We rent lighting gear to road crews, event riggers and rescue teams, and they keep asking for high light without a mast to put up. I want a tethered lighting drone: a small quadcopter that hovers on a power cable from a ground case. It should carry at least 80 W of LED light to 10 m, get there within 30 seconds and stay up all night. Nobody should have to coil cable by hand. The case needs its own work lamp, 15 W or more, for packing up in the dark. If the mains fails, the craft has to land itself under power.

The craft must weigh under 250 g, because above that the flying rules get harder for our customers. Everything except the mains adapter packs into one case, no more than 280 x 195 x 185 mm and 3.2 kg, carried in one hand. The handle has to take 28 N. It runs from the 48 V, 5 A adapters we already stock, and average draw should be 167 W. Use is outdoors in dry weather, -10 to 40 °C, IP40.

These units get thrown in vans and used by people who never read a manual. Blades will break, so a customer should be able to change one on site in five minutes with one hand tool. We'd take 2,000 sets a year and want the build cost below 650 euros a set without the adapter. How you make it and who you buy from is up to you.

# The design

**What 250 g and a whole night mean**

A battery can't fly this job. A four-cell pack of 14.8 V and 2.5 Ah holds 37 Wh and weighs 195 g. At 167 W it lasts 13 minutes and uses up most of the craft's mass. The pack therefore stays in the case as the reserve for landing, and power goes up the cable.

The cable weighs 150 g for 12 m, so 10 m of it hangs 125 g on the craft. With a 241 g craft and 0.4 N of reel pull, the rotors must lift 0.366 x 9.81 + 0.4 = 4.0 N, or 1.0 N each.

**Voltage up the tether**

Two 20 AWG cores over 12 m have about 0.8 ohm. At 48 V, 167 W is 3.5 A and loses 2.8 V. Sent at 15 V it would be 11 A and lose 9 V, more than half the supply. So 48 V goes up, and a 150 W converter in the craft makes 15 V for the motors. The LED strings run straight from the tether.

**Rotors**

Rotors of 147 mm diameter stand on motors 118 mm from the centre. Neighbouring axes are 167 mm apart, which leaves 20 mm between discs. At 1.0 N each rotor needs about 5 W of ideal power, or 10 W if half of it is lost. At 8,000 rpm that is 0.012 N m, against a motor rating of 0.015 N m, and the motors drive directly. The blades are glass-filled nylon, moulded in two hands. Each swings on one shoulder screw, so it folds for packing and comes off alone.

**Arms that are also heat sinks**

Each arm carries a 44 V, 0.56 A LED board, about 25 W. A plastic arm would need a separate heat sink. A die-cast A380 arm does both jobs: 13 mm wide, with fifteen 1 mm fins under the rotor's wash. Its LED face is cast 0.3 mm proud and milled flat, so that a 0.2 mm thermal pad can fill the joint. A clear polycarbonate cover closes it from below.

Fixed arms would span 187 mm across the flats. With 2.5 mm walls and 1 mm of air each side that is already 194 mm, and any latch takes it past the 195 mm limit. So the arms fold down on 2 mm pins, 33 mm from the centre. Folded, the craft is (129.5 - 33) + (59.2 - 32) = 124 mm long and lies in a 134 x 102 mm pocket.

Thrust presses each open arm up against a bridge in the centre frame, so no lock carries flight loads. A steel leaf spring only has to hold the arm's own weight: 35 N on a flat 1.2 mm from the pin gives 0.042 N m, against about 0.023 N m.

**A drum for 12 m**

A 40 mm barrel, 22 mm wide, takes eight turns a layer. Eight layers hold 12.06 m and make an 80 mm coil, and 90 mm flanges stand 5 mm above it. Drum and gear flange are PA6-GF30, because a low hover leaves most of the live cable coiled up. I expect 80 to 110 °C there on a hot day with the light on, still to be tested. Cable that hot burns hands and lies near the lithium pack, so the flight board keeps the light off below 8 m, on the way down too; without its 99 W the coil makes a sixth of the heat. From 8 m up no more than 4 of the 12 m are coiled, and they make a third of it. The PA6-GF30 is there in case the light wrongly stays on.

The reel must keep 0.4 N on the cable. Friction at the guides and the cable's stiffness raise that to about 0.9 N at the coil. A 0.035 N m gearmotor driving the drum directly gives 0.035 / 0.039 = 0.9 N, with nothing spare. A 60:18 gear pair lifts the reel's rating to 0.1 N m, or 2.6 N on the full coil, and still allows 150 rpm. The 60 teeth are moulded onto one flange, which saves a wheel.

**Laying the cable evenly**

The cable leaves through a fixed eye in the deck. Its lower mouth is 66 mm from the drum's axis, which leaves 53 mm of free cable for 9.75 mm of travel each way. That is an angle of about 10 degrees, and the turns would heap up in the middle. For 4 degrees the eye would have to stand 140 mm off, and there is no room.

A reversing screw needs more gears and brackets. The reel motor already has an encoder, so a micro servo swings an acetal guide in step with it. That takes one made piece, and the cost aim favours it. A 32 mm arm swinging 19 degrees moves 10.4 mm each way. The cable pulls the guide back toward the middle from above and from below. At the usual 0.9 N the servo sees up to 0.9 N x (30 mm x sin 25° + 10 mm x sin 40°) = 0.017 N m, against a rating of 0.04. With 10 m of cable out, the reel's peak of 0.25 N m would pull with 10.5 N. That is 0.20 N m at the servo, more than its stall torque of 0.15, and it could drag the craft down onto people. So the main board limits the reel motor's current to 0.05 N m at the drum. This still gives 0.05 / 0.039 = 1.3 N on the full coil, and with 10 m out it gives 2.1 N, or 0.04 N m at the servo. The rotors must then lift 4.0 - 0.4 + 2.1 = 5.7 N, or 1.4 N each. That takes about 0.017 N m from each motor, against a peak of 0.035; the craft's spare lift is still to be measured.

**The case**

At 2,000 a year, moulds pay for themselves in the shells. The lower shell, lid and end caps are 2.5 to 3 mm PC-ABS. The shell is moulded through its floor, with a slide for each wall. The ends are separate caps, and one of them holds the lamp. A fan behind that cap draws air in past the lamp's aluminium heat sink.

Flat and simple parts avoid moulds: the reel brackets are laser-cut, bent steel, and the lid hinges are sawn from an extrusion. The handle is a TPU strap that lies nearly flat and slides on two anchors as it rises.

The handle sits on the lid, so the weight of all below the lid passes through hinges and latch, at most about 14 N at the two hinges together and 14 N at the latch. The latch hook bears mostly ahead of its pivot, so the load tends to close it.

**Bought parts and wiring**

Motors, gearmotor, servo, slip ring, converters, fan, battery and receiver are bought. Tether current passes a 2 x 10 A slip ring on the reel's axis. A crimped stop inside the barrel takes any pull before it reaches the ring's leads. Motor and light wires run in channels under each arm and loop past its hinge.

**Assembly and service**

Each arm is built complete, then pinned to the frame. Boards, belly and upper shell follow, and the blades go on last. In the case, battery, boards and finished reel go in from above. The deck closes over them with eye, servo and hinges already fitted, and six screws hold it.

**Check against the brief**

- Height 10 m: met; 12 m of cable leaves about 14 turns on the drum.
- No coiling by hand: the powered reel and the level wind do it; how evenly the cable lies is to be tested.
- 30 seconds to height: the reel allows it, with about 50 turns at 2.5 a second, or 20 s. The flight is to be tested.
- 80 W aloft: met from 8 m up, 4 x 44 V x 0.56 A = 99 W, except in strong gusts.
- Case lamp of 15 W: met, 48 V x 0.4 A = 19 W.
- All night: no battery limits it; arm and drum temperatures are to be tested.
- Automatic landing: 37 Wh lasts 12 minutes at the pack's full 178 W, and the reel takes in 10 m in about 20 s; the changeover is to be tested.
- Craft under 250 g: met on paper at 241 g; with only 9 g spare, the first craft must confirm it on the scales.
- Case size: met, 250 x 173 x 165 mm over lens, latch and handle.
- Set under 3.2 kg: met, 2.79 kg.
- All in one case: the folded craft's length fits; how the loose blades lie across the pocket is to be tested.
- 28 N on the handle: met as a steady load. The risen strap's 43 N makes 2 MPa at its slots' ends, far below TPU's 30 MPa; each latch pin carries 7 N, or 2 MPa, and each deck screw about 5 N. Jerks, and knocks in the van, are to be tested.
- 48 V, 5 A adapter: met in steady hover. Light 99, rotors 40, motor and converter losses about 14, cable 10, diode 2, and reel, fan and boards 9 make 174 W.
- 167 W average: missed by that sum. The LED current must come down, though not below 80 W of light; the average is then to be tested.
- -10 to 40 °C: to be tested; the pack's thermistor must also block charging below 0 °C.
- IP40: missed. The notches around the arms and the tether leave gaps wider than 1 mm, and so do the eye and the key cable's hole in the lid once the flap is open for flight. Soft lips must close them; their weight, their drag on the cable and the heat they keep in the craft are to be worked out. The 1.5 mm gaps beside the flap's clip need a lip too. The 1 mm air slots and reset hole sit right on the limit and must be narrower.
- Blade change: one hex-socket screw per blade; the five minutes are to be tested. Nothing yet keeps a blade of the wrong hand off a motor; both need matching marks.
- 650 euros: not costed. The moulded gear, single-piece level wind, sheet brackets and sawn hinges serve it.

Weak spots still open, with questions that await your answer:
- Full motor power with full light asks for 150 + 99 = 249 W before losses, more than the adapter's 240 W. Switching the light off in strong gusts would leave a working crew in the dark. With the case lamp off, 240 - 150 - 20 (cable) - 2.5 (diode) - 11 (converter) - 9 (reel, fan and boards) = 47.5 W is left for it. So when the craft would draw more than 240 - 20 - 2.5 - 9 = 208.5 W, the flight board switches off two opposite LED boards, and the other two give 49 W. The motors must then be held just below 150 W. Is that enough during a gust?
- When the mains fails the light goes out, because the pack's 14.8 V x 12 A = 178 W doesn't even cover full motor power, which takes 42 V x 4.3 A = 181 W before the boost converter's loss. On the reserve the flight board must cap the motors; that limit isn't set yet. The reserve feeds the tether at 42 V, of which at most 42 - 0.5 (diode) = 41.5 V reaches the craft. At its full 5 A the adapter leaves 48 - 0.5 (diode) - 5 x 0.8 = 43.5 V there, or about 43 V when the cable is warm. Below 42 V the flight board therefore switches the light off and lands. Whether the tolerances of adapter, reserve and measurement fit between 41.5 and 43 V is still to be worked out. At full motor power 42 - 0.5 (diode) - 4.3 x 0.8 = 38 V still arrives, and the converter needs 36 V.
- Below 8 m the craft gives no light. In flight the main board allows the case lamp only on mains and with less than 8 m of cable out, so a landing after a mains failure is dark. Can your crews work with that, or must we add a landing light?
- The level wind counts turns, so pulling cable out with the case switched off upsets the lay until the count is zeroed. It must zero itself, and the model has no sensor for that yet.
- The leaf spring's hold on the arms will fall somewhat as the nylon frame creeps. How far is to be measured; a deeper set of the leaf would restore it.

**Not yet fit to hover over a crew**

The pull limit and the light control are settings on the boards. Until tests have measured the craft's spare lift and the drum's temperature, they hold up its release for safety. The model that follows still lacks the lips and the narrower slots and reset hole, and they hold it up for IP40.

design.py (build123d, millimetres) builds the pieces and their assembly, and ends with product, the parts list, where each made piece names the folder of its shop programs. Its other words: bodies: what moves as one, the first standing still; joins: how the copies of a body hold; joints: a tree, each at 0 in the pose drawn; after: joints that move first; holds_by: the pair that keeps a setting, or hand, or load; stops: copies that meet at the end of a range; couples: gears, screws, belts and cables; springs: their two ends; cables: drawn only; order: each copy with the way it comes from, and how far; show: about six seconds of the product at work; bends: pressed aside as the other moves; limbs: a latch, tab or flap that bends as part of its piece; yearly: how many are made in a year; spec: the ratings, loads, sizes and flows of such a product; drives: what moves each axis; balances: it walks, flies, swims or balances. Part 1 of 3:

FILE: design.py
"""Tethered lighting quadcopter with its ground case."""
import math
from functools import cache

from build123d import *


# ---- Case, outside
CASE_Y, CASE_BOTTOM, CASE_TOP, CASE_R = 84.5, 1.5, 155, 21
WALL, INNER_WALL, CAP_WALL, DRAFT = 2.5, 2.5, 3, 0.6
CORNER_R, ROOT_R = 1.2, 0.6  # inside radii of the mouldings: where walls meet, and at the roots of ribs and bosses
SHELL_X, END_WALL_X, END_RECESS_X, LID_X = 110.6, 106.5, 109.3, 106.1
SEAM_FRONT, SEAM_REAR = 96, 116
CAP_BAND_X, CAP_X, CAP_FACE_Y, CAP_FACE_Z, CAP_FACE_R = 113, 124.5, 66.5, (16, 139), 12
SCOOP_FOOT_X, SCOOP_TOP_X, SCOOP_Z, SCOOP_Y, SCOOP_R = 80, 48, 28, 73.5, 24
RECESS_X, RECESS_Z, RECESS_Y = 54.5, (80, 114), -74.5
LATCH_X, LATCH_Z, LATCH_Y = 52.5, (88.5, 110.5), -88.5
HANDLE_X, HANDLE_Y, HANDLE_T, HANDLE_RISE, ANCHOR_X = 82.5, 13, 5, 5, 71.5
KEY_Y, KEY_SIZE, KEY_PITCH, POWER_KEY_X, PORT_X = -37, 18, 15.5, -47, 47
KEY_XS = [POWER_KEY_X, *(1 + KEY_PITCH * (k - 1.5) for k in range(4))]
FLAP_X, FLAP_FRONT, CLIP_X, CLIP_Y, CLIP_Z = 40.7, 16, 6.5, 30, 138
HINGE_X, HINGE_W, HINGE_PLATE_Z = 61, 32, 108
LAMP_Y, LAMP_Z, LAMP_H = 54, 110, 30
VENT_Z, VENT_PITCH, VENT_D, VENT_ROWS, VENT_COLUMNS = 64, 4.5, 2.6, 10, 24
OVAL_Z, OVAL = 30, (60, 18)
INLET_Z, INLET_SEAT = 14.5, 70.5
USB_C, USB_PLUG = (9.6, 4.9), (12.6, 6.6)  # openings for a USB Type-C receptacle, and for its plug's body of 12.35 x 6.5

# ---- Case, inside
FLOOR, BOSS_TOP, BOSS_D, PILOT, CLEAR = 4.5, 13, 6.2, 2.3, 3.3  # bosses for ST2.9 screws
SMALL_BOSS_D, SMALL_PILOT, SMALL_CLEAR = 4.8, 1.75, 2.5  # bosses for ST2.2 screws
ROOF = CASE_TOP - WALL
POCKET, POCKET_FLOOR = (-102, 0, -71.7, 62), 34  # takes the folded aircraft
HOOD, HOOD_TOP, EYE, EYE_SEAT = (5, 103, -46, 59), 116, (30, 42), 113
WELLS = [(-93, -58), (-93, 52), (-10, -58), (-10, 52), (92, -69), (92, 69)]  # the deck's screws
RIB_XS = (-80, -62, 62, 80)
CAP_SCREWS = [(y, z) for z in (28, 133) for y in (-58, 58)]
FOOT_SPOTS = [(x, y) for x in (-92, 92) for y in (-40, 40)]
OUTLET_XS = [s * (14 + 3 * k) for s in (-1, 1) for k in range(9)]  # air outlet
LID_AXIS, LID_OPEN = (80.5, 120.3), 94
TAIL_FRONT, TAIL_L, TAIL_LEAN, HINGE_FOOT = 4.3, 16, 6, 4  # the lid stops with four tails on two pins
HINGE_SCREWS = [(s * HINGE_X + x, 72) for s in (-1, 1) for x in (-9, 9)]
FLAP_AXIS, FLAP_BEAD, FLAP_OPEN, FLAP_REAR, CLIP_BEND = (75.5, 146.1), 3.6, 107, 32, 6  # the flap's pivot and its clip's travel
TETHER_NOTCH = (-10, FLAP_FRONT + 2.5)  # lets the flap shut on the tether
LATCH_AXIS, LATCH_OPEN, LATCH_BACK, STRIKE_Z, STRIKE_X = (-78.5, 102), 18, -86, 92.5, 30  # the latch's pivot and strike
LATCH_SPRINGS = [(-25, 106.3), (25, 106.3)]
LATCH_SPRING = dict(wire=0.5, outer=4, active_coils=9, free_length=15, fitted_length=RECESS_Y - LATCH_BACK)
LINER_Z, LINER_X, LINER_REAR = 138, 100, 12
LINER_SCREWS = [(-90, -56), (-90, 0), (90, -56), (90, 0), (-35, -63), (35, -63)]
KEY_BOARD, KEY_BOARD_Z, SWITCH_H, PORT_H = (-68, 68, -55, -13), 144.6, 5, 6.5
PORT_FLOOR = KEY_BOARD_Z + PORT_H + 0.2
KEY_SCREWS = [(-63.5, KEY_Y), (63.5, KEY_Y), (-20, -19), (22, -19)]
KEY_PLUG, HARNESS_HOLE = (-42, -16.8), (-30, 73)
FAN_Z, FAN_HOLES, END_CABLE_HOLE = 62, 32, (-40, 40)  # 40 mm fan
FAN_SCREWS = [(y * FAN_HOLES / 2, FAN_Z + z * FAN_HOLES / 2) for y in (-1, 1) for z in (-1, 1)]
SINK_X, SINK_T, LAMP_PAD_T, LAMP_PLUG = 117.4, 2, 0.5, (-40, -22)
SINK_SCREWS = [(y, z) for z in (LAMP_Z, 44) for y in (-61, 61)]
LAMP_BOARD_X = SINK_X + LAMP_PAD_T
BATTERY, STRAP_Y, STRAP_XS = (-86, -18, -51, 23), -14, (-98, -6)
BATTERY_H, PAD_FREE, PAD_T, STRAP_T = 19, 4, 2.7, 1
BOOST = (-82, -22, 29, 63)
BOOST_SCREWS = [(x, y) for x in (BOOST[0] + 4, BOOST[1] - 4) for y in (BOOST[2] + 4, BOOST[3] - 4)]
MAIN_BOARD = (58, 103, -58, 58)
MAIN_SCREWS = [(x, y) for x in (MAIN_BOARD[0] + 4.5, MAIN_BOARD[1] - 4.5) for y in (MAIN_BOARD[2] + 4.5, MAIN_BOARD[3] - 4.5)]
MAIN_PLUGS = {"inlet": (71, 52), "backup": (85, 52), "tether": (97, 24), "keys": (62.5, -24), "boost": (64, -35.5), "reel": (99, -17), "fan": (99, -31), "lamp": (99, -42),
              "wind": (75, -29.2)}
BOARD_T = 1.6

# ---- Reel
REEL_Y, REEL_Z = -8, 62
BRACKET_XS, BRACKET_T, BRACKET_R, BRACKET_FOOT, BRACKET_HALF, BRACKET_HOLE = (7, 56), 2.5, 2.5, 20, 59, 14
BRACKET_SCREWS = [(x, REEL_Y + s * (BRACKET_HALF - 5.5)) for x in (BRACKET_XS[0] + BRACKET_HOLE, BRACKET_XS[1] - BRACKET_HOLE) for s in (-1, 1)]
DRUM_X, FLANGE_D, FLANGE_T, BARREL_D, BARREL_L, HUB_D, DRUM_PIN_Z = 17, 90, 2, 40, 22, 13, -3
DRUM_SCREW_R, TETHER_D, COIL_LAYERS, COIL_Z = 15.6, 2.5, 8, FLANGE_T + 0.3
COIL_D = BARREL_D + 2 * COIL_LAYERS * TETHER_D
TETHER_STOP, TETHER_STOP_R, TETHER_END_Z = (8, 5), 17.3, 11  # the tether's inner end passes the barrel's slot, and its stop bears on the wall behind
MODULE, GEAR_TEETH, PINION_TEETH, GEAR_W, BACKLASH, TOOTH_ROOT_R = 1, 60, 18, 5, 0.12, 0.3
MOTOR_Y = REEL_Y - MODULE * (GEAR_TEETH + PINION_TEETH) / 2
PINION_X, PINION_W, PINION_HUB, MOTOR_HOLES, MOTOR_FLAT, SET_SCREW_L = 44, 4, (10, 5), 17, 1.5, 3
SHAFT_X, SHAFT_L, SHAFT_D, SHAFT_BORE, SHAFT_SLOT = 3, 60, 7.99, 5, (24, 34)
BEARING_D, BEARING_W, BEARING_LIP, CLIP_D, CLIP_T = 16, 5, 1.1, 7, 0.9
CLIP_XS = (BRACKET_XS[0] - BEARING_LIP - 0.1 - CLIP_T, BRACKET_XS[1] + BEARING_LIP + 0.1)
STANDOFF_L, RING_CIRCLE, RING_FLANGE_T = 16, 35, 2.5
RING_X = BRACKET_XS[1] + STANDOFF_L
EYE_BORE, EYE_POST, EYE_FLANGE, EYE_THREAD = 4.2, (11, 14), (16, 2), (10, 0.75, 8.5)
FLARE_R, EYE_FLARE = 9, (1.4, 30)  # the tether bends over flared mouths, each given as (widening, angle)

# ---- Level wind: a servo under the deck swings the tether's guide from flange to flange, in step with the reel's encoder
WIND_AXIS, WIND_SWING, WIND_PITCH, TAKE_OFF = (DRUM_X + FLANGE_T + BARREL_L / 2, 72), 19, 2.6, -18  # the tether leaves the full coil at TAKE_OFF degrees
GUIDE_L, GUIDE_W, GUIDE_T, GUIDE_HUB, GUIDE_WEB, GUIDE_TOP = 32, 7, 3, 9, 1.5, 90
THROAT_D, THROAT_Z, EYELET, EYELET_FLARES = 3.6, -4.7, (11, 11.2), ((1.3, 30), (2.7, 45))
SERVO, SERVO_EARS, SERVO_HOLES, SERVO_HEIGHTS = (-16.5, 6.1, -6.1, 6.1), (32.4, 2), 28, (-18, 4.5, 8.5, 12)  # 23 mm micro servo, about its shaft and its ears' upper face
SPLINE_D, SPLINE_TEETH, SPLINE_L = 4.8, 20, 3  # the servo's 20-tooth output spline
SERVO_Z, SERVO_RIB = GUIDE_TOP - GUIDE_WEB - SERVO_HEIGHTS[3], (1.5, 16.6)
SERVO_XS = [(SERVO[0] + SERVO[1] + s * SERVO_HOLES) / 2 for s in (-1, 1)]
SERVO_SCREWS = [(WIND_AXIS[0] + x, WIND_AXIS[1]) for x in SERVO_XS]

# ---- Aircraft; heights from its feet, outlines as (radius on the axes, radius on the diagonals)
SKIN, SKIN_R, SKIN_ROOT_R, WAIST_FLOOR = 1.1, 0.6, 0.3, 1.6
MINI_BOSS_D, MINI_PILOT, MINI_CLEAR, MINI_HEAD = 3.6, 1.35, 2, 3.6  # bosses for ST1.7 screws
BASE_Z, BELLY_Z, WAIST_Z, SHELL_Z, CREASE_Z, PLATEAU_Z, CROWN_Z = 2.5, 5, 23, 30, 45.5, 57.3, 59.2
BODY_PLAN, PLATEAU_PLAN, BASE_PLAN = (36.5, 41.3), (28.8, 24.3), (23, 18.6)
BELLY_SLOTS, BELLY_SLOT_PITCH, BELLY_SLOT_Z = 7, 2, (9.2, 17.6)
AIR_PORT_Z, PORT_WALL_X, PORT_CAP_X = 19.1, 26.4, 27.9
STATUS_Y, STATUS_Z, STATUS_D = 29.3, 13, 2.4
RESET = (7, 16.4)  # pinhole under the reset switch
SENSOR_Y, LENS_X, SOCKET_Y = -2.5, 4.8, 10
SENSOR_SCREW_X, SENSOR_Z = 12.5, 7.2
SHELL_SCREW_R, BASE_SCREW_R = 32.3, 15.4
SHELL_SEAT_Z, BASE_SEAT_Z = 28.4, 3.9
BELLY_SCREW_R, BELLY_SCREW_ANGLE, WIRE_HOLE_R, WIRE_HOLE_ANGLE = 24.2, 22, 18.8, 22
FRAME_Z, FRAME_T, STACK_R, ESC_R, FLIGHT_R = 26.7, 1.7, 18, 14.1, 22  # 25.5 and 20 mm board stacks
POWER_Z, ESC_Z, FLIGHT_Z, AIR_BOARD_T, POWER_R, FLIGHT_HALF = 16.5, 30, 41, 1, 21.8, 25
CONVERTER, CONVERTER_Y, SPREADER_T = (22, 16, 6), -3, 0.8
POWER_PLUGS, LIGHT_PLUG_R = {"tether": (1, 13), "motors": (6.4, 7.6), "flight": (0, -6.8), "sensor": (-6.5, 8.4)}, 16.4
FLIGHT_PLUGS = {"power": (-21.4, -10), "motors": (9, -21.4), "receiver": (13, 11)}
ARM_ANGLES = (225, 315, 45, 135)  # front left, front right, rear right, rear left
HINGE_R, ARM_Z, ARM_TOP, ARM_W, ARM_ROOT, MOTOR_R, ARM_TIP = 33, 32, 36.3, 13, 38.6, 118, 129.5
EAR_YS, CHEEK_YS, CAM_R = (1.7, 4.2), (4.35, 6.7), 3.1
DETENT_T, DETENT_W, DETENT_SET = 0.8, (13, 8), 0.7  # each leaf presses with 35 N
STAY_T, STAY_TOP, STAY_END, HEEL_R, HEEL_T = 1.4, 33, 27, 14.3, 1.6  # ribs that brace the detent's posts and the forks
FIN_FIRST, FIN_PITCH, FIN_COUNT, FIN_TOP = 100.3, 3.85, 15, 39.4
FIN_T = 1  # thick enough to die-cast
COLLAR_D, COLLAR_TOP, HEAD_START, HEAD_W, TAB_W = 20.4, 40.2, 106.5, 19.4, 7.5
GROOVE_Y, GROOVE_TOP, MOTOR_CIRCLE, LED_STOCK = 3.5, 34.4, 9, 0.3
LEAD_SLOT, LEAD_SLOT_R = (5.6, 2.6), 112.8  # for the motor's lead
COVER_Z, COVER_FOOT_Z, COVER_SEAT_Z, COVER_SCREW_RS = 27.5, 24.3, 29.6, (48.3, 106.5)
LED_BOARD, LED_BOARD_T, LED_PAD_T, LED_PLUG_X = (40.5, 110.5, 10.2), 0.8, 0.2, 42.5
BELL_D, BELL_Z, BELL_TOP, PIVOT_R, BLADE_EYE = 17, 40.5, 50.7, 4.8, (6.4, 4)
# Blade sections: radius, trailing edge, leading edge, pitch angle, height of the mean line, thickness
BLADE = [(5.5, -2.1, 2.1, 4, 2.2, 1.8), (9, -3.9, 3, 9, 2.3, 1.6), (12, -6, 3.5, 14, 2.6, 1.45), (16, -8.6, 4, 22, 3.1, 1.35), (21, -10, 5, 25, 3.5, 1.3),
         (28, -10.1, 6.4, 25, 3.9, 1.25), (37, -9.7, 7.4, 23, 4.1, 1.2), (48, -8.4, 7.3, 20, 4, 1.15), (58, -6.3, 5.8, 17, 3.5, 1.05), (67, -3.7, 3.4, 14, 2.8, 0.95),
         (73.6, -1.2, 1, 12, 2.2, 0.85)]
BLADE_LAND = 0.8  # edges thick enough to fill
BLADE_FOLD = (-120, 135)  # an anticlockwise blade swings back and forward until it meets its partner

HOVER, PITCH = (-4, -235, 284), 9

SIDE, FRONT = Plane.YZ, Plane.XZ  # heights on SIDE are x, heights on FRONT are -y
CUT, KEEP = Mode.SUBTRACT, Mode.INTERSECT


# ---- Sketches and features
def slope(rise, angle=DRAFT):
    return rise * math.tan(math.radians(angle))


def polar(r, angle):
    return r * math.cos(math.radians(angle)), r * math.sin(math.radians(angle))


def ring_of(r, start=0, count=4):
    return [polar(r, start + 360 * k / count) for k in range(count)]


def outline(*corners):
    """A polygon; a corner given as (x, y, r) is rounded."""
    turn = sum(a[0] * b[1] - b[0] * a[1] for a, b in zip(corners, corners[1:] + corners[:1]))
    with BuildSketch() as sketch:
        Polygon(*[c[:2] for c in (corners if turn > 0 else corners[::-1])], align=None)
        for x, y, r in (c for c in corners if len(c) == 3 and c[2]):
            fillet(sketch.vertices().sort_by_distance((x, y, 0))[0], r)
    return sketch.sketch


def mirrored(*half):
    """A polygon that is symmetric about the sketch's y axis, from its right half."""
    return outline(*half, *[(-c[0], *c[1:]) for c in half[::-1]])


def rect(x0, x1, y0, y1, r=0):
    return outline((x0, y0, r), (x1, y0, r), (x1, y1, r), (x0, y1, r))


def inset(box, by):
    return box[0] + by, box[1] - by, box[2] + by, box[3] - by


def discs(d, *centres):
    with BuildSketch() as sketch:
        with Locations(*(centres or [(0, 0)])):
            Circle(d / 2)
    return sketch.sketch


def slots(length, width, *centres, angle=0):
    with BuildSketch() as sketch:
        with Locations(*(centres or [(0, 0)])):
            SlotOverall(length, width, rotation=angle)
    return sketch.sketch


def hexagon(flats):
    return outline(*ring_of(flats / math.sqrt(3), 0, 6))


def pad(sketch, start, end, draft=0, on=Plane.XY, mode=Mode.ADD):
    """Extrudes a sketch between two heights of a plane; it narrows by the draft toward the end."""
    solids = []
    for face in sketch.faces():
        way = Vector(0, 0, abs(end - start))
        solid = Solid.extrude_taper(face, way, draft) if draft else Solid.extrude(face, way)
        solids.append(on.location * Pos(0, 0, start) * (solid if end > start else solid.mirror(Plane.XY)))
    add(solids, mode=mode)


def pocket(sketch, start, end, draft=0, on=Plane.XY):
    pad(sketch, start, end, draft, on, CUT)


def turned(*profile, mode=Mode.ADD):
    """Revolves a profile of (radius, z) about z."""
    revolve(FRONT * outline(*profile), Axis.Z, mode=mode)


def flare(r, end, way, widening, angle):
    """Two corners of a turned profile: a bore's mouth at the height end, facing up (way 1) or down (-1), and its blend into the bore."""
    return (r + widening, end), (r, end - way * slope(widening, 90 - angle), FLARE_R)


def inside_corners(builder, where=lambda middle: True):
    """The sharp inside edges of a part, or those whose middle lies at the place given."""
    met, corners = {}, []
    for face in builder.faces():
        for edge in face.edges():
            if edge in met and where(middle := edge @ 0.5):
                turn = face.normal_at(middle).cross(met[edge].normal_at(middle))
                if turn.dot(edge % 0.5) < -0.3:
                    corners.append(edge)
            met[edge] = face
    return corners


def plan(axes, diagonals, z):
    """A rounded square at height z, by its radius on the axes and on the diagonals."""
    wave = (axes - diagonals) / 2
    second = 4 * wave ** 2 / (axes + diagonals)
    radius = lambda a: (axes + diagonals) / 2 + wave * math.cos(math.radians(4 * a)) + second * (math.cos(math.radians(8 * a)) - 1)
    return Face(Wire([Edge.make_spline([Vector(*polar(radius(a), a), z) for a in range(15, 375, 10)], periodic=True)]))


def blend(*rows, by=0, ruled=True, mode=Mode.ADD):
    """Lofts through rows of (z, radius on the axes, radius on the diagonals), drawn in by a wall."""
    loft([plan(a - by, d - by, z) for z, a, d in rows], ruled=ruled, mode=mode)


def gear_outline(teeth, root_r=0):
    """Involute teeth of 20 degrees, the first on +x."""
    pitch = MODULE * teeth / 2
    base, root, tip = pitch * math.cos(math.radians(20)), pitch - 1.25 * MODULE, pitch + MODULE
    involute = lambda r: math.degrees(math.tan(a := math.acos(min(base / r, 1))) - a)
    half = lambda r: math.degrees((math.pi * MODULE / 2 - BACKLASH) / 2 / pitch) + involute(pitch) - involute(r)
    radii = [max(base, root) + (tip - max(base, root)) * k / 3 for k in range(4)]
    with BuildSketch() as sketch:
        with BuildLine():
            for a in (360 * k / teeth for k in range(teeth)):
                for s in (-1, 1):
                    Spline([polar(r, a + s * half(r)) for r in radii])
                    if base > root:
                        Line(polar(root, a + s * half(base)), polar(base, a + s * half(base)))
                Line(polar(tip, a - half(tip)), polar(tip, a + half(tip)))
                Line(polar(root, a + half(root)), polar(root, a + 360 / teeth - half(root)))
        make_face()
        if root_r:
            fillet([v for v in sketch.vertices() if math.hypot(v.X, v.Y) < root + 0.01], root_r)
    return sketch.sketch


# ---- Case shells
def case_section(by=0):
    return rect(*inset((-CASE_Y, CASE_Y, CASE_BOTTOM, CASE_TOP), by), CASE_R - by)


def end_wall_x(z):
    return END_WALL_X + slope(z - SEAM_FRONT)


def shell_wall_y(z):
    return CASE_Y - WALL + slope(z - SEAM_FRONT)


def scoop(side, grown=0, mode=CUT):
    """The finger scoop under the front (side 1) or rear (side -1) wall, or the hump that it makes inside."""
    lean = (SCOOP_FOOT_X - SCOOP_TOP_X) / SCOOP_Z
    mouth = mirrored((SCOOP_FOOT_X + 20 * lean + 1.7 * grown, -20), (SCOOP_TOP_X + 0.5 * grown, SCOOP_Z + 1.2 * grown, SCOOP_R + grown))
    with BuildPart() as part:
        pad(mouth, CASE_Y, SCOOP_Y - 2 * grown, 18, FRONT)
        pad(outline((-100, -20), (grown + slope(40, bool(grown) * DRAFT) - SCOOP_Y, -20), (grown - slope(20, bool(grown) * DRAFT) - SCOOP_Y, 40), (-100, 40)), -120, 120, on=SIDE, mode=KEEP)
        fillet(part.faces().sort_by(Axis.Y)[-1].edges().sort_by(Axis.Z)[1:], CORNER_R + grown)
    add(part.part if side > 0 else part.part.mirror(FRONT), mode=mode)


def shell_room():
    """All that lies inside the lower shell and above its seams."""
    top, far = CASE_TOP + 40, CASE_Y + 40
    between_ends = mirrored((end_wall_x(0), 0), (end_wall_x(top), top))
    with BuildPart() as part:
        pad(mirrored((shell_wall_y(FLOOR), FLOOR, 18), (shell_wall_y(top), top)), -SHELL_X, SHELL_X, on=SIDE)
        pad(between_ends, -far, far, on=FRONT, mode=KEEP)
        fillet([edge for edge in part.edges() if abs(edge.center().X) > 1 and edge.center().Z < CASE_TOP], CORNER_R)
        with BuildPart():
            pad(outline((-far, SEAM_FRONT), (0, SEAM_FRONT), (0, SEAM_REAR), (far, SEAM_REAR), (far, top), (-far, top)), -SHELL_X, SHELL_X, on=SIDE)
            pad(between_ends, -far, far, on=FRONT, mode=KEEP)
        for side in (1, -1):
            scoop(side, WALL)
    return part.part


def make_lower_shell():
    bosses = [*WELLS, *BRACKET_SCREWS, *MAIN_SCREWS, *BOOST_SCREWS, *((x, STRAP_Y) for x in STRAP_XS)]
    rib_top = SEAM_FRONT - INNER_WALL - 0.2
    with BuildPart() as part:
        pad(case_section(), -SHELL_X, SHELL_X, on=SIDE)
        add(shell_room(), mode=CUT)
        fillet(inside_corners(part, lambda p: p.Z < SEAM_FRONT - 1), CORNER_R)
        pad(discs(BOSS_D, *bosses), FLOOR - 1, BOSS_TOP, DRAFT)
        with BuildPart():  # wall ribs under the deck
            for x in RIB_XS:
                for s in (-1, 1):
                    pad(rect(x - 1.5, x + 1.5, s * 77, s * 90), FLOOR, rib_top, 0.5)
            pad(case_section(1), -SHELL_X, SHELL_X, on=SIDE, mode=KEEP)
        x0, x1, y0, y1 = inset(BATTERY, -0.4)  # battery cradle
        for rib in ((x0 - 2, x0, y0 + 16, y1 - 16), (x1, x1 + 2, y0 + 16, y1 - 16), (x0 + 16, x1 - 16, y0 - 2, y0), (x0 + 16, x1 - 16, y1, y1 + 2)):
            pad(rect(*rib), FLOOR - 1, FLOOR + 10, 0.5)
        fillet(inside_corners(part, lambda p: p.Z < rib_top - 1), ROOT_R)
        pad(rect(-6.5, 6.5, INLET_SEAT, SCOOP_Y), FLOOR, INLET_Z + 6.5)
        for side in (1, -1):
            pocket(case_section(WALL), side * SHELL_X, side * END_RECESS_X, on=SIDE)
        fillet(inside_corners(part, lambda p: abs(p.X) > END_RECESS_X - 0.1), CORNER_R)
        for side in (1, -1):
            scoop(side)
            pocket(rect(side * HINGE_X - HINGE_W / 2 - 0.3, side * HINGE_X + HINGE_W / 2 + 0.3, HINGE_PLATE_Z - 0.3, SEAM_REAR + 1), -CASE_Y, -CASE_Y + 3, on=FRONT)
        pocket(rect(-RECESS_X, RECESS_X, RECESS_Z[0], SEAM_FRONT + 5, 2), CASE_Y, CASE_Y - 3, on=FRONT)
        pocket(discs(PILOT, *bosses), BOSS_TOP, FLOOR, DRAFT)
        pocket(discs(CLEAR, *CAP_SCREWS), -SHELL_X, SHELL_X, on=SIDE)
        pocket(discs(4.3, *FAN_SCREWS), 104, SHELL_X, on=SIDE)
        pocket(discs(37, (0, FAN_Z)), 104, SHELL_X, on=SIDE)
        pocket(discs(10, END_CABLE_HOLE), 104, SHELL_X, on=SIDE)
        pocket(discs(8.2, (0, INLET_Z)), -SCOOP_Y, 4 - SCOOP_Y, on=FRONT)
        pocket(slots(12, 1, *((x, INLET_Z) for x in OUTLET_XS), angle=90), -SCOOP_Y, 4 - SCOOP_Y, on=FRONT)
        pocket(discs(12.6, *FOOT_SPOTS), CASE_BOTTOM, 2)
    return part.part


def cap_form(side, by=0):
    """An end cap as a solid, drawn in by a wall."""
    face = rect(*inset((-CAP_FACE_Y, CAP_FACE_Y, *CAP_FACE_Z), 0.3 * by), CAP_FACE_R)
    band = CAP_BAND_X - 0.5 * by
    with BuildPart() as part:
        pad(case_section(by), side * SHELL_X, side * band, on=SIDE)
        loft([SIDE.offset(side * band) * case_section(by), SIDE.offset(side * (CAP_X - by)) * face], ruled=True)
    return part.part


def cap_shell(side, bosses=()):
    sunk = CAP_X - CAP_WALL + 1
    with BuildPart() as part:
        add(cap_form(side))
        add(cap_form(side, CAP_WALL), mode=CUT)
        fillet(inside_corners(part), CORNER_R)
        pad(discs(BOSS_D + 0.25, *CAP_SCREWS), side * sunk, side * END_RECESS_X, DRAFT, SIDE)
        for spot in bosses:
            pad(discs(SMALL_BOSS_D, spot), side * sunk, side * SINK_X, DRAFT, SIDE)
        fillet(inside_corners(part), ROOT_R)
        pocket(discs(PILOT, *CAP_SCREWS), side * END_RECESS_X, side * (CAP_X - CAP_WALL), DRAFT, SIDE)
    return part.part


def make_plain_cap():
    return cap_shell(-1)


def make_lamp_cap():
    vents = [(VENT_PITCH * (c - (VENT_COLUMNS - 1 - r % 2) / 2), VENT_Z + 0.87 * VENT_PITCH * (r - (VENT_ROWS - 1) / 2)) for r in range(VENT_ROWS) for c in range(VENT_COLUMNS - r % 2)]
    window = (-LAMP_Y, LAMP_Y, LAMP_Z - LAMP_H / 2, LAMP_Z + LAMP_H / 2)
    with BuildPart() as part:
        add(cap_shell(1, SINK_SCREWS))
        pocket(discs(SMALL_PILOT, *SINK_SCREWS), SINK_X, CAP_X - 1.8, on=SIDE)
        pocket(rect(*inset(window, -0.2), 3.2), CAP_X, CAP_X - CAP_WALL, on=SIDE)
        pocket(rect(*inset(window, -0.7), 3.7), CAP_X - CAP_WALL, CAP_X - CAP_WALL + 0.6, 45, SIDE)  # lead-in, clear of the lens's root
        pocket(discs(VENT_D, *vents), CAP_X, CAP_X - CAP_WALL, on=SIDE)
        pocket(slots(*OVAL, (0, OVAL_Z)), CAP_X, CAP_X - 0.8, on=SIDE)
        pad(slots(OVAL[0] - 3, OVAL[1] - 3, (0, OVAL_Z)), CAP_X - 0.8, CAP_X - 0.2, on=SIDE)
    return part.part


def lid_section(by=0, low=SEAM_FRONT):
    """The lid's outline, or its room, down to the height low."""
    front, rear = (lambda z: by - CASE_Y + slope(z - SEAM_FRONT)), (lambda z: CASE_Y - by - slope(z - LID_AXIS[1]))
    top = CASE_TOP - by
    return outline((front(low), low), (rear(low), low), (rear(top), top, CASE_R - by), (front(top), top, CASE_R - by))


def lid_elevation():
    return mirrored((LID_X, SEAM_FRONT), (LID_X + slope(CASE_TOP - SEAM_FRONT), CASE_TOP))


def flap_opening():
    """The flap's cut in the lid, from the side: upright at the front, square to the round at the rear."""
    centre = (CASE_Y - CASE_R, CASE_TOP - CASE_R)
    rear = polar(CASE_R + 10, FLAP_REAR)
    return outline((FLAP_FRONT, centre[1]), centre, (centre[0] + rear[0], centre[1] + rear[1]), (centre[0] + rear[0], CASE_TOP + 5), (FLAP_FRONT, CASE_TOP + 5))


def lid_lug_xs():
    return [(s * (HINGE_X + e * HINGE_W / 2), s * (HINGE_X + e * (HINGE_W / 2 + 4))) for s in (-1, 1) for e in (-1, 1)]


def tail_y(z):
    return LID_AXIS[0] - TAIL_FRONT - slope(z - LID_AXIS[1] + TAIL_L, TAIL_LEAN)


def stop_pin():
    """Where the pin lies that the open lid's tails meet."""
    (y, z), down = LID_AXIS, TAIL_L - 2.5
    ahead = y - tail_y(z - down) + 1.25 / math.cos(math.radians(TAIL_LEAN))
    dy, dz = polar(math.hypot(ahead, down), math.degrees(math.atan2(-down, -ahead)) - LID_OPEN)
    return y + dy, z + dz


def lid_notches(reach=1):
    """The notches for the latch and the two hinges."""
    half = HINGE_W / 2 + 0.25
    with BuildPart() as part:
        pad(mirrored((RECESS_X + 0.2, SEAM_FRONT - 5), (RECESS_X, RECESS_Z[1], 3)), CASE_Y + reach, CASE_Y - 4, on=FRONT)
        for x in (-HINGE_X, HINGE_X):
            pad(rect(x - half, x + half, SEAM_FRONT - 5, LID_AXIS[1] + 4.6), -CASE_Y - reach, 4 - CASE_Y, on=FRONT)
    return part.part


def make_lid(drilled=True):
    y, z = LID_AXIS
    reach, tip = CASE_Y - y, z - TAIL_L
    anchors = [(s * ANCHOR_X, 0) for s in (-1, 1)]
    with BuildPart() as part:
        pad(lid_section(), -SHELL_X, SHELL_X, on=SIDE)
        pad(lid_elevation(), -CASE_Y - 1, CASE_Y + 1, on=FRONT, mode=KEEP)
        with BuildPart(mode=CUT):
            pad(lid_section(WALL, SEAM_FRONT - 1), -SHELL_X, SHELL_X, on=SIDE)
            pocket(discs(BOSS_D + 0.2, *LINER_SCREWS), ROOF, LINER_Z + INNER_WALL, DRAFT)
            pocket(discs(SMALL_BOSS_D, *KEY_SCREWS), ROOF, KEY_BOARD_Z, DRAFT)
            pocket(discs(11, *anchors), ROOF, ROOF - 5, 1)
            for x0, x1 in lid_lug_xs():
                with BuildPart(mode=CUT):
                    pad(rect(x0, x1, y - 12, CASE_Y + 2), CASE_TOP, tip, 0.5)
                    pad(outline((tail_y(z - 3.6), z - 3.6), (CASE_Y, z - 3.6), (CASE_Y, CASE_TOP), (tail_y(CASE_TOP), CASE_TOP)), x0, x1, on=SIDE, mode=KEEP)
                with BuildPart(mode=CUT):  # a rib leads each lug's moment into the roof
                    pad(rect((x0 + x1) / 2 - 1, (x0 + x1) / 2 + 1, LINER_REAR, y), CASE_TOP, ROOF - 16, 0.5)
                    pad(outline((LINER_REAR + 1.5, CASE_TOP), (LINER_REAR + 2, ROOF - 3), (y - 7, ROOF - 15), (y - 7, CASE_TOP)), x0, x1, on=SIDE, mode=KEEP)
        fillet(inside_corners(part, lambda p: p.Z > z), ROOT_R)
        pocket(outline((60, 90), (90, 90), (90, z), (CASE_Y, z), (CASE_Y, z - reach, reach - 0.01), (60, z - reach)), -SHELL_X, SHELL_X, on=SIDE)
        add(lid_notches(), mode=CUT)
        for x0, x1 in lid_lug_xs():
            with BuildPart():
                pad(rect(x0, x1, y - 12, CASE_Y + 2), CASE_TOP, tip, 0.5)
                pad(outline((tail_y(z), z), (tail_y(tip), tip, 1), (y + 0.7, tip, 1), (y + 1.2, z)), x0, x1, on=SIDE, mode=KEEP)
        pocket(flap_opening(), -FLAP_X, FLAP_X, on=SIDE)
        for s in (-1, 1):  # ledges that the shut flap rests on
            pad(rect(s * 22, s * 36, FLAP_FRONT - 3, FLAP_FRONT + 2.5), ROOF - 1.8, ROOF)
        pocket(key_windows(0.3), CASE_TOP, ROOF)
        pocket(rect(PORT_X - KEY_SIZE / 2, PORT_X + KEY_SIZE / 2, KEY_Y - KEY_SIZE / 2, KEY_Y + KEY_SIZE / 2, 2.5), CASE_TOP, CASE_TOP - 0.6)
        pad(rect(PORT_X - 8, PORT_X + 8, KEY_Y - 8, KEY_Y + 8, 1.5), CASE_TOP - 0.6, CASE_TOP)
        pad(slots(USB_PLUG[0] + 3, USB_PLUG[1] + 3, (PORT_X, KEY_Y)), ROOF, PORT_FLOOR - 1.5)
        pocket(slots(*USB_PLUG, (PORT_X, KEY_Y)), CASE_TOP, PORT_FLOOR)
        pocket(rect(PORT_X - USB_C[0] / 2, PORT_X + USB_C[0] / 2, KEY_Y - USB_C[1] / 2, KEY_Y + USB_C[1] / 2, 0.5), PORT_FLOOR, PORT_FLOOR - 1.5)
        pocket(discs(PILOT, *LINER_SCREWS), LINER_Z + INNER_WALL, ROOF, DRAFT)
        pocket(discs(SMALL_PILOT, *KEY_SCREWS), KEY_BOARD_Z, ROOF - 1)
        pocket(discs(6.7, *anchors), CASE_TOP, ROOF - 2.5)
        pocket(discs(CLEAR, *anchors), ROOF, ROOF - 5)
        if drilled:
            for x0, x1 in lid_lug_xs():
                pocket(discs(2.5, LID_AXIS), x0, x1, on=SIDE)
            for x0, x1 in lid_lug_xs()[::2]:
                pocket(discs(2, FLAP_AXIS), x0, x1, on=SIDE)
    return part.part


def key_windows(gap):
    half, row = KEY_SIZE / 2 + gap, (KEY_XS[1] - KEY_PITCH / 2 - gap, KEY_XS[4] + KEY_PITCH / 2 + gap)
    with BuildSketch() as sketch:
        add(rect(POWER_KEY_X - half, POWER_KEY_X + half, KEY_Y - half, KEY_Y + half, 2.5))
        add(rect(*row, KEY_Y - half, KEY_Y + half, 2.3))
    return sketch.sketch


def make_keypad():
    web, skirt = ROOF - 1.2, (POWER_KEY_X - 12, KEY_XS[4] + 10.5, KEY_Y - 12, KEY_Y + 12)
    keys = [(x - w / 2, x + w / 2, KEY_Y - KEY_SIZE / 2, KEY_Y + KEY_SIZE / 2) for x, w in zip(KEY_XS, [KEY_SIZE] + 4 * [KEY_PITCH - 1])]
    with BuildPart() as part:
        pad(rect(*skirt, 2), ROOF, KEY_BOARD_Z)
        pocket(rect(*inset(skirt, 1.3), 1), KEY_BOARD_Z, web)
        for key in keys:
            pad(rect(*key, 2), ROOF, CASE_TOP + 0.4, 2)
            pocket(rect(*inset(key, 1.5), 1), web, CASE_TOP - 1.4, 2)
        pad(discs(4, *((x, KEY_Y) for x in KEY_XS)), CASE_TOP - 1.4, KEY_BOARD_Z + SWITCH_H + 0.3, 1)
    return part.part


def make_flap(drilled=True):
    y, z = FLAP_AXIS
    half, leg = FLAP_X - 0.3, FLAP_FRONT + 1
    with BuildPart() as part:
        with BuildSketch() as side:
            add(outline((FLAP_FRONT + 0.4, z - 6), (y - 6, z - 6), (y + 6, z + 6), (y, CASE_TOP + 5), (FLAP_FRONT + 0.4, CASE_TOP + 5)))
            add(discs(2 * FLAP_BEAD, FLAP_AXIS))
            add(lid_section(), mode=KEEP)
            add(lid_section(WALL), mode=CUT)
        pad(side.sketch, -half, half, on=SIDE)
        for s in (-1, 1):  # lugs for the pins
            with BuildPart():
                pad(outline((y - 2.7, z - 2.5, 2.3), (y + 2.5, z - 2.5, 2.3), (y + 2.6, z + 1.5), (y - 2.9, z + 5.3)), s * half, s * (half - 4), on=SIDE)
                pad(rect(s * half, s * (half - 4), y - 6, y + 6), z + 5.3, z - 3, DRAFT, mode=KEEP)
        pocket(rect(-CLIP_X, CLIP_X, FLAP_FRONT, CLIP_Y), CASE_TOP, ROOF)
        pocket(slots(9, 4, (TETHER_NOTCH[0], FLAP_FRONT), angle=90), CASE_TOP, ROOF)
        # The push clip: a U spring whose barb catches under the lid
        with BuildPart():
            pad(outline((CLIP_Y + 1.5, ROOF), (CLIP_Y + 0.8, CLIP_Z, 4), (leg + 0.4, CLIP_Z, 4), (leg, ROOF - 4), (FLAP_FRONT - 0.7, ROOF - 1), (FLAP_FRONT - 0.7, ROOF - 0.2), (leg, ROOF - 0.2),
                        (leg + 0.1, CASE_TOP), (leg + 1.15, CASE_TOP), (leg + 1.55, CLIP_Z + 1.2, 2.8), (CLIP_Y - 0.5, CLIP_Z + 1.2, 2.8), (CLIP_Y, ROOF)), -CLIP_X, CLIP_X, on=SIDE)
            pad(rect(1.5 - CLIP_X, CLIP_X - 1.5, FLAP_FRONT - 3, CLIP_Y + 3), CASE_TOP, CLIP_Z, 3, mode=KEEP)
        if drilled:
            pocket(discs(2.1, FLAP_AXIS), -half, half, on=SIDE)
    return part.part


def make_lid_liner(drilled=True):
    top, low, back, rim = LINER_Z + INNER_WALL, SEAM_FRONT + 0.4, RECESS_Y + INNER_WALL - 0.3, LINER_X - 2
    with BuildPart() as part:
        pad(mirrored((LINER_X, RECESS_Y), (LINER_X, LINER_REAR, 4)), top, LINER_Z)
        pad(mirrored((rim, LINER_REAR - 2, 2), (rim, CASE_R - CASE_Y), (LINER_X, CASE_R - CASE_Y), (LINER_X, LINER_REAR, 4)), top, ROOF - 0.2, 1)
        with BuildPart():  # the apron behind the latch
            pad(outline((RECESS_Y, low), (back, low), (back + slope(LINER_Z - low), LINER_Z), (RECESS_Y, LINER_Z)), -LINER_X, LINER_X, on=SIDE)
            pad(mirrored((RECESS_X + 8, low), (LINER_X - 5, LINER_Z)), 0, CASE_Y, on=FRONT, mode=KEEP)
        pad(rect(-RECESS_X - 3.5, RECESS_X + 3.5, low, RECESS_Z[1] + INNER_WALL), -RECESS_Y, CASE_Y - WALL - 0.5, 1, FRONT)
        pocket(rect(-RECESS_X, RECESS_X, SEAM_FRONT - 5, RECESS_Z[1], 3), CASE_Y - WALL, -RECESS_Y, 1, FRONT)
        fillet(inside_corners(part), CORNER_R)
        pad(discs(2.6, *LATCH_SPRINGS), -RECESS_Y, 2.5 - RECESS_Y, 3, FRONT)
        pocket(discs(CLEAR, *LINER_SCREWS), LINER_Z, top)
        pocket(rect(HARNESS_HOLE[0] - 3, HARNESS_HOLE[0] + 3, LINER_REAR - 4, LINER_REAR + 1), ROOF, top + 2, 3)
        if drilled:
            pocket(discs(2, LATCH_AXIS), -RECESS_X - 4, RECESS_X + 4, on=SIDE)
    return part.part


def make_latch(drilled=True):
    (y, z), (low, high), face = LATCH_AXIS, LATCH_Z, LATCH_Y + 0.7
    tail = y + (RECESS_Y - y - 8 * math.sin(math.radians(LATCH_OPEN))) / math.cos(math.radians(LATCH_OPEN))
    hook = STRIKE_Z - 0.5
    with BuildPart() as part:
        pad(rect(-LATCH_X, LATCH_X, low, high), -face, -RECESS_Y, 1, FRONT)
        pocket(rect(3 - LATCH_X, LATCH_X - 3, low + 1.7, high - 1.7), -RECESS_Y, -LATCH_BACK, 1, FRONT)
        pocket(rect(3 - LATCH_X, LATCH_X - 3, low - 1, high + 1), -RECESS_Y, -LATCH_BACK - 2, 1, FRONT)
        pad(outline((face, low), (LATCH_BACK + 2, low), (y - 2, SEAM_FRONT + 0.6), (RECESS_Y, SEAM_FRONT + 1), (RECESS_Y, SEAM_FRONT + 2.5), (y + 3.2, z), (tail, z + 8), (tail - 2, high), (face, high)),
            -LATCH_X, LATCH_X, on=SIDE, mode=KEEP)  # the cheeks' tails are the stops
        with BuildSketch(SIDE):
            with BuildLine():
                ThreePointArc((face, low), (LATCH_Y, (low + high) / 2), (face, high))
                Line((face, high), (face, low))
            make_face()
        extrude(amount=LATCH_X, both=True)
        pad(outline((LATCH_BACK, low + 0.3), (y - 2.8, low + 0.4), (y + 0.2, hook - 0.7), (y + 0.2, hook), (LATCH_BACK, hook + 0.08)), 2 - STRIKE_X, STRIKE_X - 2, on=SIDE)
        fillet(inside_corners(part, lambda p: p.Y < LATCH_BACK + 0.1), 0.5)
        pad(discs(2.6, *LATCH_SPRINGS), -LATCH_BACK, -LATCH_BACK - 2.5, 3, FRONT)
        if drilled:
            pocket(discs(2.1, LATCH_AXIS), -LATCH_X, LATCH_X, on=SIDE)
    return part.part


def deck_form(by=0, margin=0):
    """All that lies under the deck's upper face, drawn down by a wall."""
    half_x, half_y, top = end_wall_x(SEAM_FRONT) - 0.3 + margin, CASE_Y - WALL - 0.4 + margin, SEAM_FRONT - by
    with BuildPart() as part:
        pad(rect(-half_x, half_x, -half_y, half_y, CORNER_R), BOSS_TOP - 1 - margin, top)
        pad(rect(*inset(HOOD, by), 6 - by), top, HOOD_TOP - by, 2)
        fillet(part.faces().sort_by(Axis.Z)[-1].edges(), 3.5 - by)
        pocket(discs(22 + 2 * by, EYE), HOOD_TOP, EYE_SEAT - by, 3)
        pocket(rect(*inset(POCKET, -by), 3 + by), top, POCKET_FLOOR - by, 1)
        fillet(inside_corners(part, lambda p: p.Z < HOOD_TOP - 10), CORNER_R + by / 2)
        for spot in WELLS:
            start = top if spot[0] > 0 else POCKET_FLOOR - by
            pocket(discs(7.4 + 2 * by + 2 * slope(start - BOSS_TOP), spot), start, BOSS_TOP + INNER_WALL - by, DRAFT)
    return part.part


def servo_post():
    """A screw boss for one of the servo's ears, braced by a rib whose two lips locate the ear."""
    (t, length), under, lip, ear = SERVO_RIB, SEAM_FRONT - INNER_WALL, SERVO_Z - SERVO_EARS[1], SERVO[3] + 0.2
    with BuildPart() as part:
        pad(rect(-t / 2, t / 2, -length / 2, length / 2), under, lip, 0.5)
        pocket(mirrored((ear, SERVO_Z), (ear + 0.05, lip + 0.7), (ear + 0.6, lip)), -t, t, on=SIDE)
        pad(discs(SMALL_BOSS_D), under, SERVO_Z, DRAFT)
    return part.part

def make_deck():
    under, front = SEAM_FRONT - INNER_WALL, CASE_Y - WALL - 0.4
    with BuildPart() as part:
        add(deck_form())
        add(deck_form(INNER_WALL, 1), mode=CUT)
        pad(rect(-RECESS_X - INNER_WALL, RECESS_X + INNER_WALL, -front, RECESS_Y + INNER_WALL), under, RECESS_Z[0] - INNER_WALL, DRAFT)
        pocket(rect(-RECESS_X, RECESS_X, RECESS_Z[0], SEAM_FRONT + 5, 2), CASE_Y - WALL, -RECESS_Y, 1, FRONT)
        fillet(inside_corners(part, lambda p: BOSS_TOP + 10 < p.Z < HOOD_TOP - 10), 1)
        pad(outline((RECESS_Y, STRIKE_Z - 0.06), (LATCH_AXIS[0] - 1.5, STRIKE_Z), (LATCH_AXIS[0] - 1.5, STRIKE_Z + 0.7), (LATCH_AXIS[0] + 1, SEAM_FRONT - 0.4), (RECESS_Y, SEAM_FRONT - 0.3)), -STRIKE_X, STRIKE_X, on=SIDE)
        fillet(inside_corners(part, lambda p: p.Z < STRIKE_Z or abs(p.Z - EYE_SEAT) < 0.1), ROOT_R)
        with Locations(*SERVO_SCREWS):
            add(servo_post())
        fillet(inside_corners(part, lambda p: p.Z > SERVO_Z + 1 and any(math.dist((p.X, p.Y), spot) < SERVO_RIB[1] / 2 + 1 for spot in SERVO_SCREWS)), ROOT_R)
        pocket(discs(SMALL_PILOT, *SERVO_SCREWS), SERVO_Z, SERVO_Z + 7)
        pocket(discs(3.6, *HINGE_SCREWS), SEAM_FRONT, under)
        pocket(discs(CLEAR, *WELLS), BOSS_TOP, BOSS_TOP + INNER_WALL)
        pocket(discs(EYE_THREAD[0] + 0.3, EYE), EYE_SEAT, EYE_SEAT - INNER_WALL)
        pocket(discs(10, HARNESS_HOLE), SEAM_FRONT, under)
    return part.part


def hinge_section():
    (y, z), (stop_y, stop_z) = LID_AXIS, stop_pin()
    reach, leg, foot = CASE_Y - y, CASE_Y - WALL - 0.4, SEAM_FRONT + HINGE_FOOT
    return outline((66, SEAM_FRONT), (leg, SEAM_FRONT), (leg, HINGE_PLATE_Z), (CASE_Y, HINGE_PLATE_Z), (CASE_Y, z + reach, reach - 0.05), (y - 2, z + reach, 3),
                   (stop_y - 1.5, stop_z + 4, 2.5), (stop_y - 4.2, stop_z - 1.8, 2.5), (leg - 3, z - 6, 2), (leg - 3, foot, 1.5), (66, foot))


def make_hinge():
    with BuildPart() as part:
        pad(hinge_section(), -HINGE_W / 2, HINGE_W / 2, on=SIDE)
        pocket(discs(2.6, LID_AXIS), -HINGE_W / 2, HINGE_W / 2, on=SIDE)
        pocket(discs(2.5, stop_pin()), -HINGE_W / 2, HINGE_W / 2, on=SIDE)
        pocket(discs(3, *((x - HINGE_X, y) for x, y in HINGE_SCREWS[2:])), SEAM_FRONT, SEAM_FRONT + HINGE_FOOT)
    return part.part


def handle_arch(lift):
    """From the front: all under the strap's lower face, raised by lift."""
    with BuildSketch() as sketch:
        with BuildLine():
            Spline((-56, lift), (0, lift + HANDLE_RISE), (56, lift), tangents=((1, 0.12), (1, -0.12)))
            Polyline((56, lift), (120, lift), (120, -30), (-120, -30), (-120, lift), (-56, lift))
        make_face()
    return sketch.sketch


def make_handle():
    with BuildPart() as part:
        with BuildSketch() as crown:
            with BuildLine():
                ThreePointArc((-HANDLE_X, HANDLE_T - 1), (0, HANDLE_T + HANDLE_RISE), (HANDLE_X, HANDLE_T - 1))
                Polyline((HANDLE_X, HANDLE_T - 1), (HANDLE_X, 0), (-HANDLE_X, 0), (-HANDLE_X, HANDLE_T - 1))
            make_face()
        pad(crown.sketch, -HANDLE_Y, HANDLE_Y, on=FRONT)
        chamfer(part.edges().filter_by(GeomType.CIRCLE), 2)
        pocket(handle_arch(0), -HANDLE_Y, HANDLE_Y, on=FRONT)
        pad(rect(-HANDLE_X, HANDLE_X, -HANDLE_Y, HANDLE_Y, 3), 0, 12, mode=KEEP)
        for s in (-1, 1):  # the strap slides in on its anchors as it is lifted
            pocket(rect(s * (ANCHOR_X - 6), s * (HANDLE_X + 5), -6.5, 6.5, 3), 12, 3)
            pocket(slots(11, 7, (s * (ANCHOR_X + 2), 0)), 0, 3)
    return part.part


def make_handle_anchor():
    with BuildPart() as part:
        pad(discs(6.5), 3.1, -5, DRAFT)
        pad(outline((-5, -4.5, 2.5), (10.5, -6.2, 1), (10.5, 6.2, 1), (-5, 4.5, 2.5)), 3.1, 5.3, 8)
        pocket(discs(PILOT), -5, 3.1)
    return part.part


# ---- Case lamp
def make_lamp_lens():
    face, seat, board = CAP_X + 1, CAP_X - CAP_WALL, LAMP_BOARD_X + BOARD_T
    box = (-LAMP_Y, LAMP_Y, -LAMP_H / 2, LAMP_H / 2)
    with BuildPart() as part:
        pad(rect(*box, 3), seat, face, 1)
        pad(rect(*inset(box, -1.6), 4.6), seat, board)
        pocket(rect(*inset(box, 1.4), 1.6), board, face - 1.8, 1)
        fillet(inside_corners(part, lambda p: p.Z > seat + 1), 1)
        fillet(inside_corners(part), ROOT_R)
    return part.part


def sink_outline():
    """About the lamp's middle: its two legs lie in the air that the fan draws from the vent."""
    fan, low = FAN_Z + 21 - LAMP_Z, SINK_SCREWS[-1][1] - 8 - LAMP_Z
    return mirrored((21, fan, 2), (21, low, 2), (67, low, 4), (67, LAMP_H / 2 + 3, 4))


def sink_holes():
    return [(9, *LAMP_PLUG), *((SMALL_CLEAR, y, z - LAMP_Z) for y, z in SINK_SCREWS)]


def make_lamp_sink():
    with BuildPart() as part:
        pad(sink_outline(), 0, SINK_T)
        for d, *spot in sink_holes():
            pocket(discs(d, tuple(spot)), 0, SINK_T)
    return part.part


# ---- Reel
def bracket_section(driven):
    """A reel bracket's upright, about the reel's axis; the driven one also carries motor and slip ring."""
    foot, motor = BOSS_TOP - REEL_Z, MOTOR_Y - REEL_Y
    top = [(24, 22, 12), (motor - 15, 22, 12), (motor - 15, -12, 8), (-30, -24, 6)] if driven else [(12, 14, 10), (-12, 14, 10)]
    return [(-BRACKET_HALF, foot), (BRACKET_HALF, foot), (BRACKET_HALF, foot + 10), *([(24, -16, 8)] if driven else []), *top, (-BRACKET_HALF, foot + 10)]


def bracket_holes(driven):
    """Holes of the upright as (diameter, y, z), the bearing's seat first."""
    motor = MOTOR_Y - REEL_Y
    extra = [(7.3, motor, 0), (3.4, motor, MOTOR_HOLES / 2), (3.4, motor, -MOTOR_HOLES / 2), *((3.4, *p) for p in ring_of(RING_CIRCLE / 2, 0, 3))]
    return [(BEARING_D - 0.01, 0, 0), (16, 6, -28), *(extra if driven else [])]


def bracket(driven):
    way, foot, bend = -1 if driven else 1, BOSS_TOP - REEL_Z, BRACKET_R + BRACKET_T
    with BuildPart() as part:
        pad(outline(*bracket_section(driven)), 0, way * BRACKET_T, on=SIDE)
        pocket(rect(-10, 10, foot, foot + 8), -BRACKET_HALF, BRACKET_HALF, on=FRONT)
        pad(outline((0, foot + 8), (0, foot, bend), (way * BRACKET_FOOT, foot), (way * BRACKET_FOOT, foot + BRACKET_T), (way * BRACKET_T, foot + BRACKET_T, BRACKET_R), (way * BRACKET_T, foot + 8)),
            -BRACKET_HALF, BRACKET_HALF, on=FRONT)
        for d, *spot in bracket_holes(driven):
            pocket(discs(d, tuple(spot)), 0, way * BRACKET_T, on=SIDE)
        pocket(discs(3.6, *((way * BRACKET_HOLE, y - REEL_Y) for _, y in BRACKET_SCREWS[:2])), foot, foot + BRACKET_T)
    return part.part


def make_idle_bracket():
    return bracket(False)


def make_motor_bracket():
    return bracket(True)


def make_drum(drilled=True):
    top = FLANGE_T + BARREL_L
    with BuildPart() as part:
        turned((4.05, -5.5), (HUB_D / 2 - 0.1, -5.5), (HUB_D / 2, 0), (FLANGE_D / 2, 0), (FLANGE_D / 2, FLANGE_T, 1), (BARREL_D / 2, FLANGE_T), (BARREL_D / 2 - slope(BARREL_L), top),
               (BARREL_D / 2 - 2, top), (BARREL_D / 2 - 2 - slope(BARREL_L), FLANGE_T), (HUB_D / 2, FLANGE_T), (HUB_D / 2 - 0.1, 7), (4.05, 7))
        pad(discs(BOSS_D, *ring_of(DRUM_SCREW_R, 0, 3)), FLANGE_T, top, DRAFT)
        fillet(inside_corners(part, lambda p: p.Z > FLANGE_T + 1), ROOT_R)
        fillet(inside_corners(part), 1)
        pocket(discs(PILOT, *ring_of(DRUM_SCREW_R, 0, 3)), top, top - 9, DRAFT)
        pocket(discs(3.4, *ring_of(DRUM_SCREW_R, 0, 3)), 0, top - 11, 1)
        pocket(rect(-BARREL_D / 2 - 1, 4 - BARREL_D / 2, -1.9, 1.9), top, 6, 2)
        if drilled:
            pocket(discs(2, (0, DRUM_PIN_Z)), -HUB_D, HUB_D, on=SIDE)
    return part.part


def make_drum_gear():
    with BuildPart() as part:
        turned((4.05, -3), (HUB_D / 2, -3), (HUB_D / 2, 0), (FLANGE_D / 2, 0, 1),
               (FLANGE_D / 2, FLANGE_T), (HUB_D / 2, FLANGE_T), (HUB_D / 2 - 0.1, FLANGE_T + GEAR_W), (4.05, FLANGE_T + GEAR_W))
        with BuildPart():
            pad(gear_outline(GEAR_TEETH, TOOTH_ROOT_R), FLANGE_T, FLANGE_T + GEAR_W)
            pocket(discs(MODULE * GEAR_TEETH - 6.5), FLANGE_T + GEAR_W, FLANGE_T, 1)
        fillet(inside_corners(part, lambda p: math.hypot(p.X, p.Y) < MODULE * GEAR_TEETH / 2 - 3), 1)
        pocket(discs(CLEAR, *ring_of(DRUM_SCREW_R, 0, 3)), 0, FLANGE_T)
    return part.part


def make_pinion():
    length = PINION_W + PINION_HUB[1]
    with BuildPart() as part:
        pad(gear_outline(PINION_TEETH), 0, PINION_W)
        pad(discs(PINION_HUB[0]), PINION_W, length)
        pocket(discs(4.02), 0, length)
        pocket(discs(3, (0, PINION_W + PINION_HUB[1] / 2)), 0, PINION_HUB[0], on=SIDE)
    return part.part


def make_reel_shaft():
    r, grooves = SHAFT_D / 2, [x - SHAFT_X for x in CLIP_XS]
    with BuildPart() as part:
        turned((0, 0), (r - 0.4, 0), (r, 0.4), (r, SHAFT_L - 0.4), (r - 0.4, SHAFT_L), (SHAFT_BORE / 2, SHAFT_L), (SHAFT_BORE / 2, SHAFT_SLOT[0] - 1), (0, SHAFT_SLOT[0] - 1 - slope(SHAFT_BORE / 2, 20)))
        for z in grooves:
            turned((CLIP_D / 2, z), (r + 1, z), (r + 1, z + CLIP_T + 0.05), (CLIP_D / 2, z + CLIP_T + 0.05), mode=CUT)
        pocket(slots(SHAFT_SLOT[1] - SHAFT_SLOT[0], 3, (0, sum(SHAFT_SLOT) / 2), angle=90), 0, -SHAFT_D, on=SIDE)
        pocket(discs(1.98, (0, DRUM_X + DRUM_PIN_Z - SHAFT_X)), -SHAFT_D, SHAFT_D, on=SIDE)
    return part.part


def make_guide_eye():
    (d, pitch, length), r, top = EYE_THREAD, EYE_BORE / 2, EYE_POST[1]
    mouth, throat = flare(r, -length, -1, *EYE_FLARE)
    with BuildPart() as part:
        turned(mouth, (d / 2 - 0.6, -length), (d / 2, 0.6 - length), (d / 2, -1.5), (d / 2 - 0.6, -1.5), (d / 2 - 0.6, 0), (EYE_FLANGE[0] / 2, 0), (EYE_FLANGE[0] / 2, EYE_FLANGE[1] - 0.5),
               (EYE_FLANGE[0] / 2 - 0.5, EYE_FLANGE[1]), (EYE_POST[0] / 2, EYE_FLANGE[1], 0.5), (EYE_POST[0] / 2, top, 1), (r + 1.9, top), (r, top - 1.9), throat)
    return part.part


def spline_outline(play=0):
    return outline(*(polar(SPLINE_D / 2 + play - 0.25 * (k % 2), 180 * k / SPLINE_TEETH) for k in range(2 * SPLINE_TEETH)))


def make_wind_guide():
    """From its hub on the servo's spline along x to the eyelet; its upper face is z = 0."""
    (d, height), (upper, lower), hub = EYELET, EYELET_FLARES, -GUIDE_WEB - SPLINE_L
    with BuildPart() as part:
        pad(slots(GUIDE_L + GUIDE_W, GUIDE_W, (GUIDE_L / 2, 0)), 0, -GUIDE_T, DRAFT)
        pad(discs(GUIDE_HUB), 0, hub, DRAFT)
        pad(discs(d, (GUIDE_L, 0)), 0, -height, DRAFT)
        fillet(inside_corners(part), 0.8)
        bore = outline((0, 0), *flare(THROAT_D / 2, 0, 1, *upper), *flare(THROAT_D / 2, -height, -1, *lower)[::-1], (0, -height))
        revolve(Pos(GUIDE_L, 0) * (FRONT * bore), Axis((GUIDE_L, 0, 0), (0, 0, 1)), mode=CUT)
        pocket(spline_outline(0.02), hub, -GUIDE_WEB)
        pocket(discs(SPLINE_D + 0.6), hub, hub + 0.6, 45)
        pocket(discs(2.4), 0, -GUIDE_WEB)
    return part.part


def strap_path():
    """The battery strap's underside, from the front: half its span, half its hat and the hat's height."""
    return (STRAP_XS[1] - STRAP_XS[0]) / 2 + 4.5, (BATTERY[1] - BATTERY[0]) / 2 + 3, FLOOR + BATTERY_H + PAD_T - BOSS_TOP


def make_battery_strap():
    (span, hat, high), t = strap_path(), STRAP_T
    lower = [(span, 0), (hat, 0, 2 * t), (hat, high, t)]
    upper = [(hat + t, high + t, 2 * t), (hat + t, t, t), (span, t)]
    flip = lambda points: [(-p[0], *p[1:]) for p in points[::-1]]
    with BuildPart() as part:
        pad(outline(*lower, *flip(lower), *flip(upper), *upper), -8, 8, on=FRONT)
        pocket(discs(3.6, (4.5 - span, 0), (span - 4.5, 0)), 0, t)
    return part.part
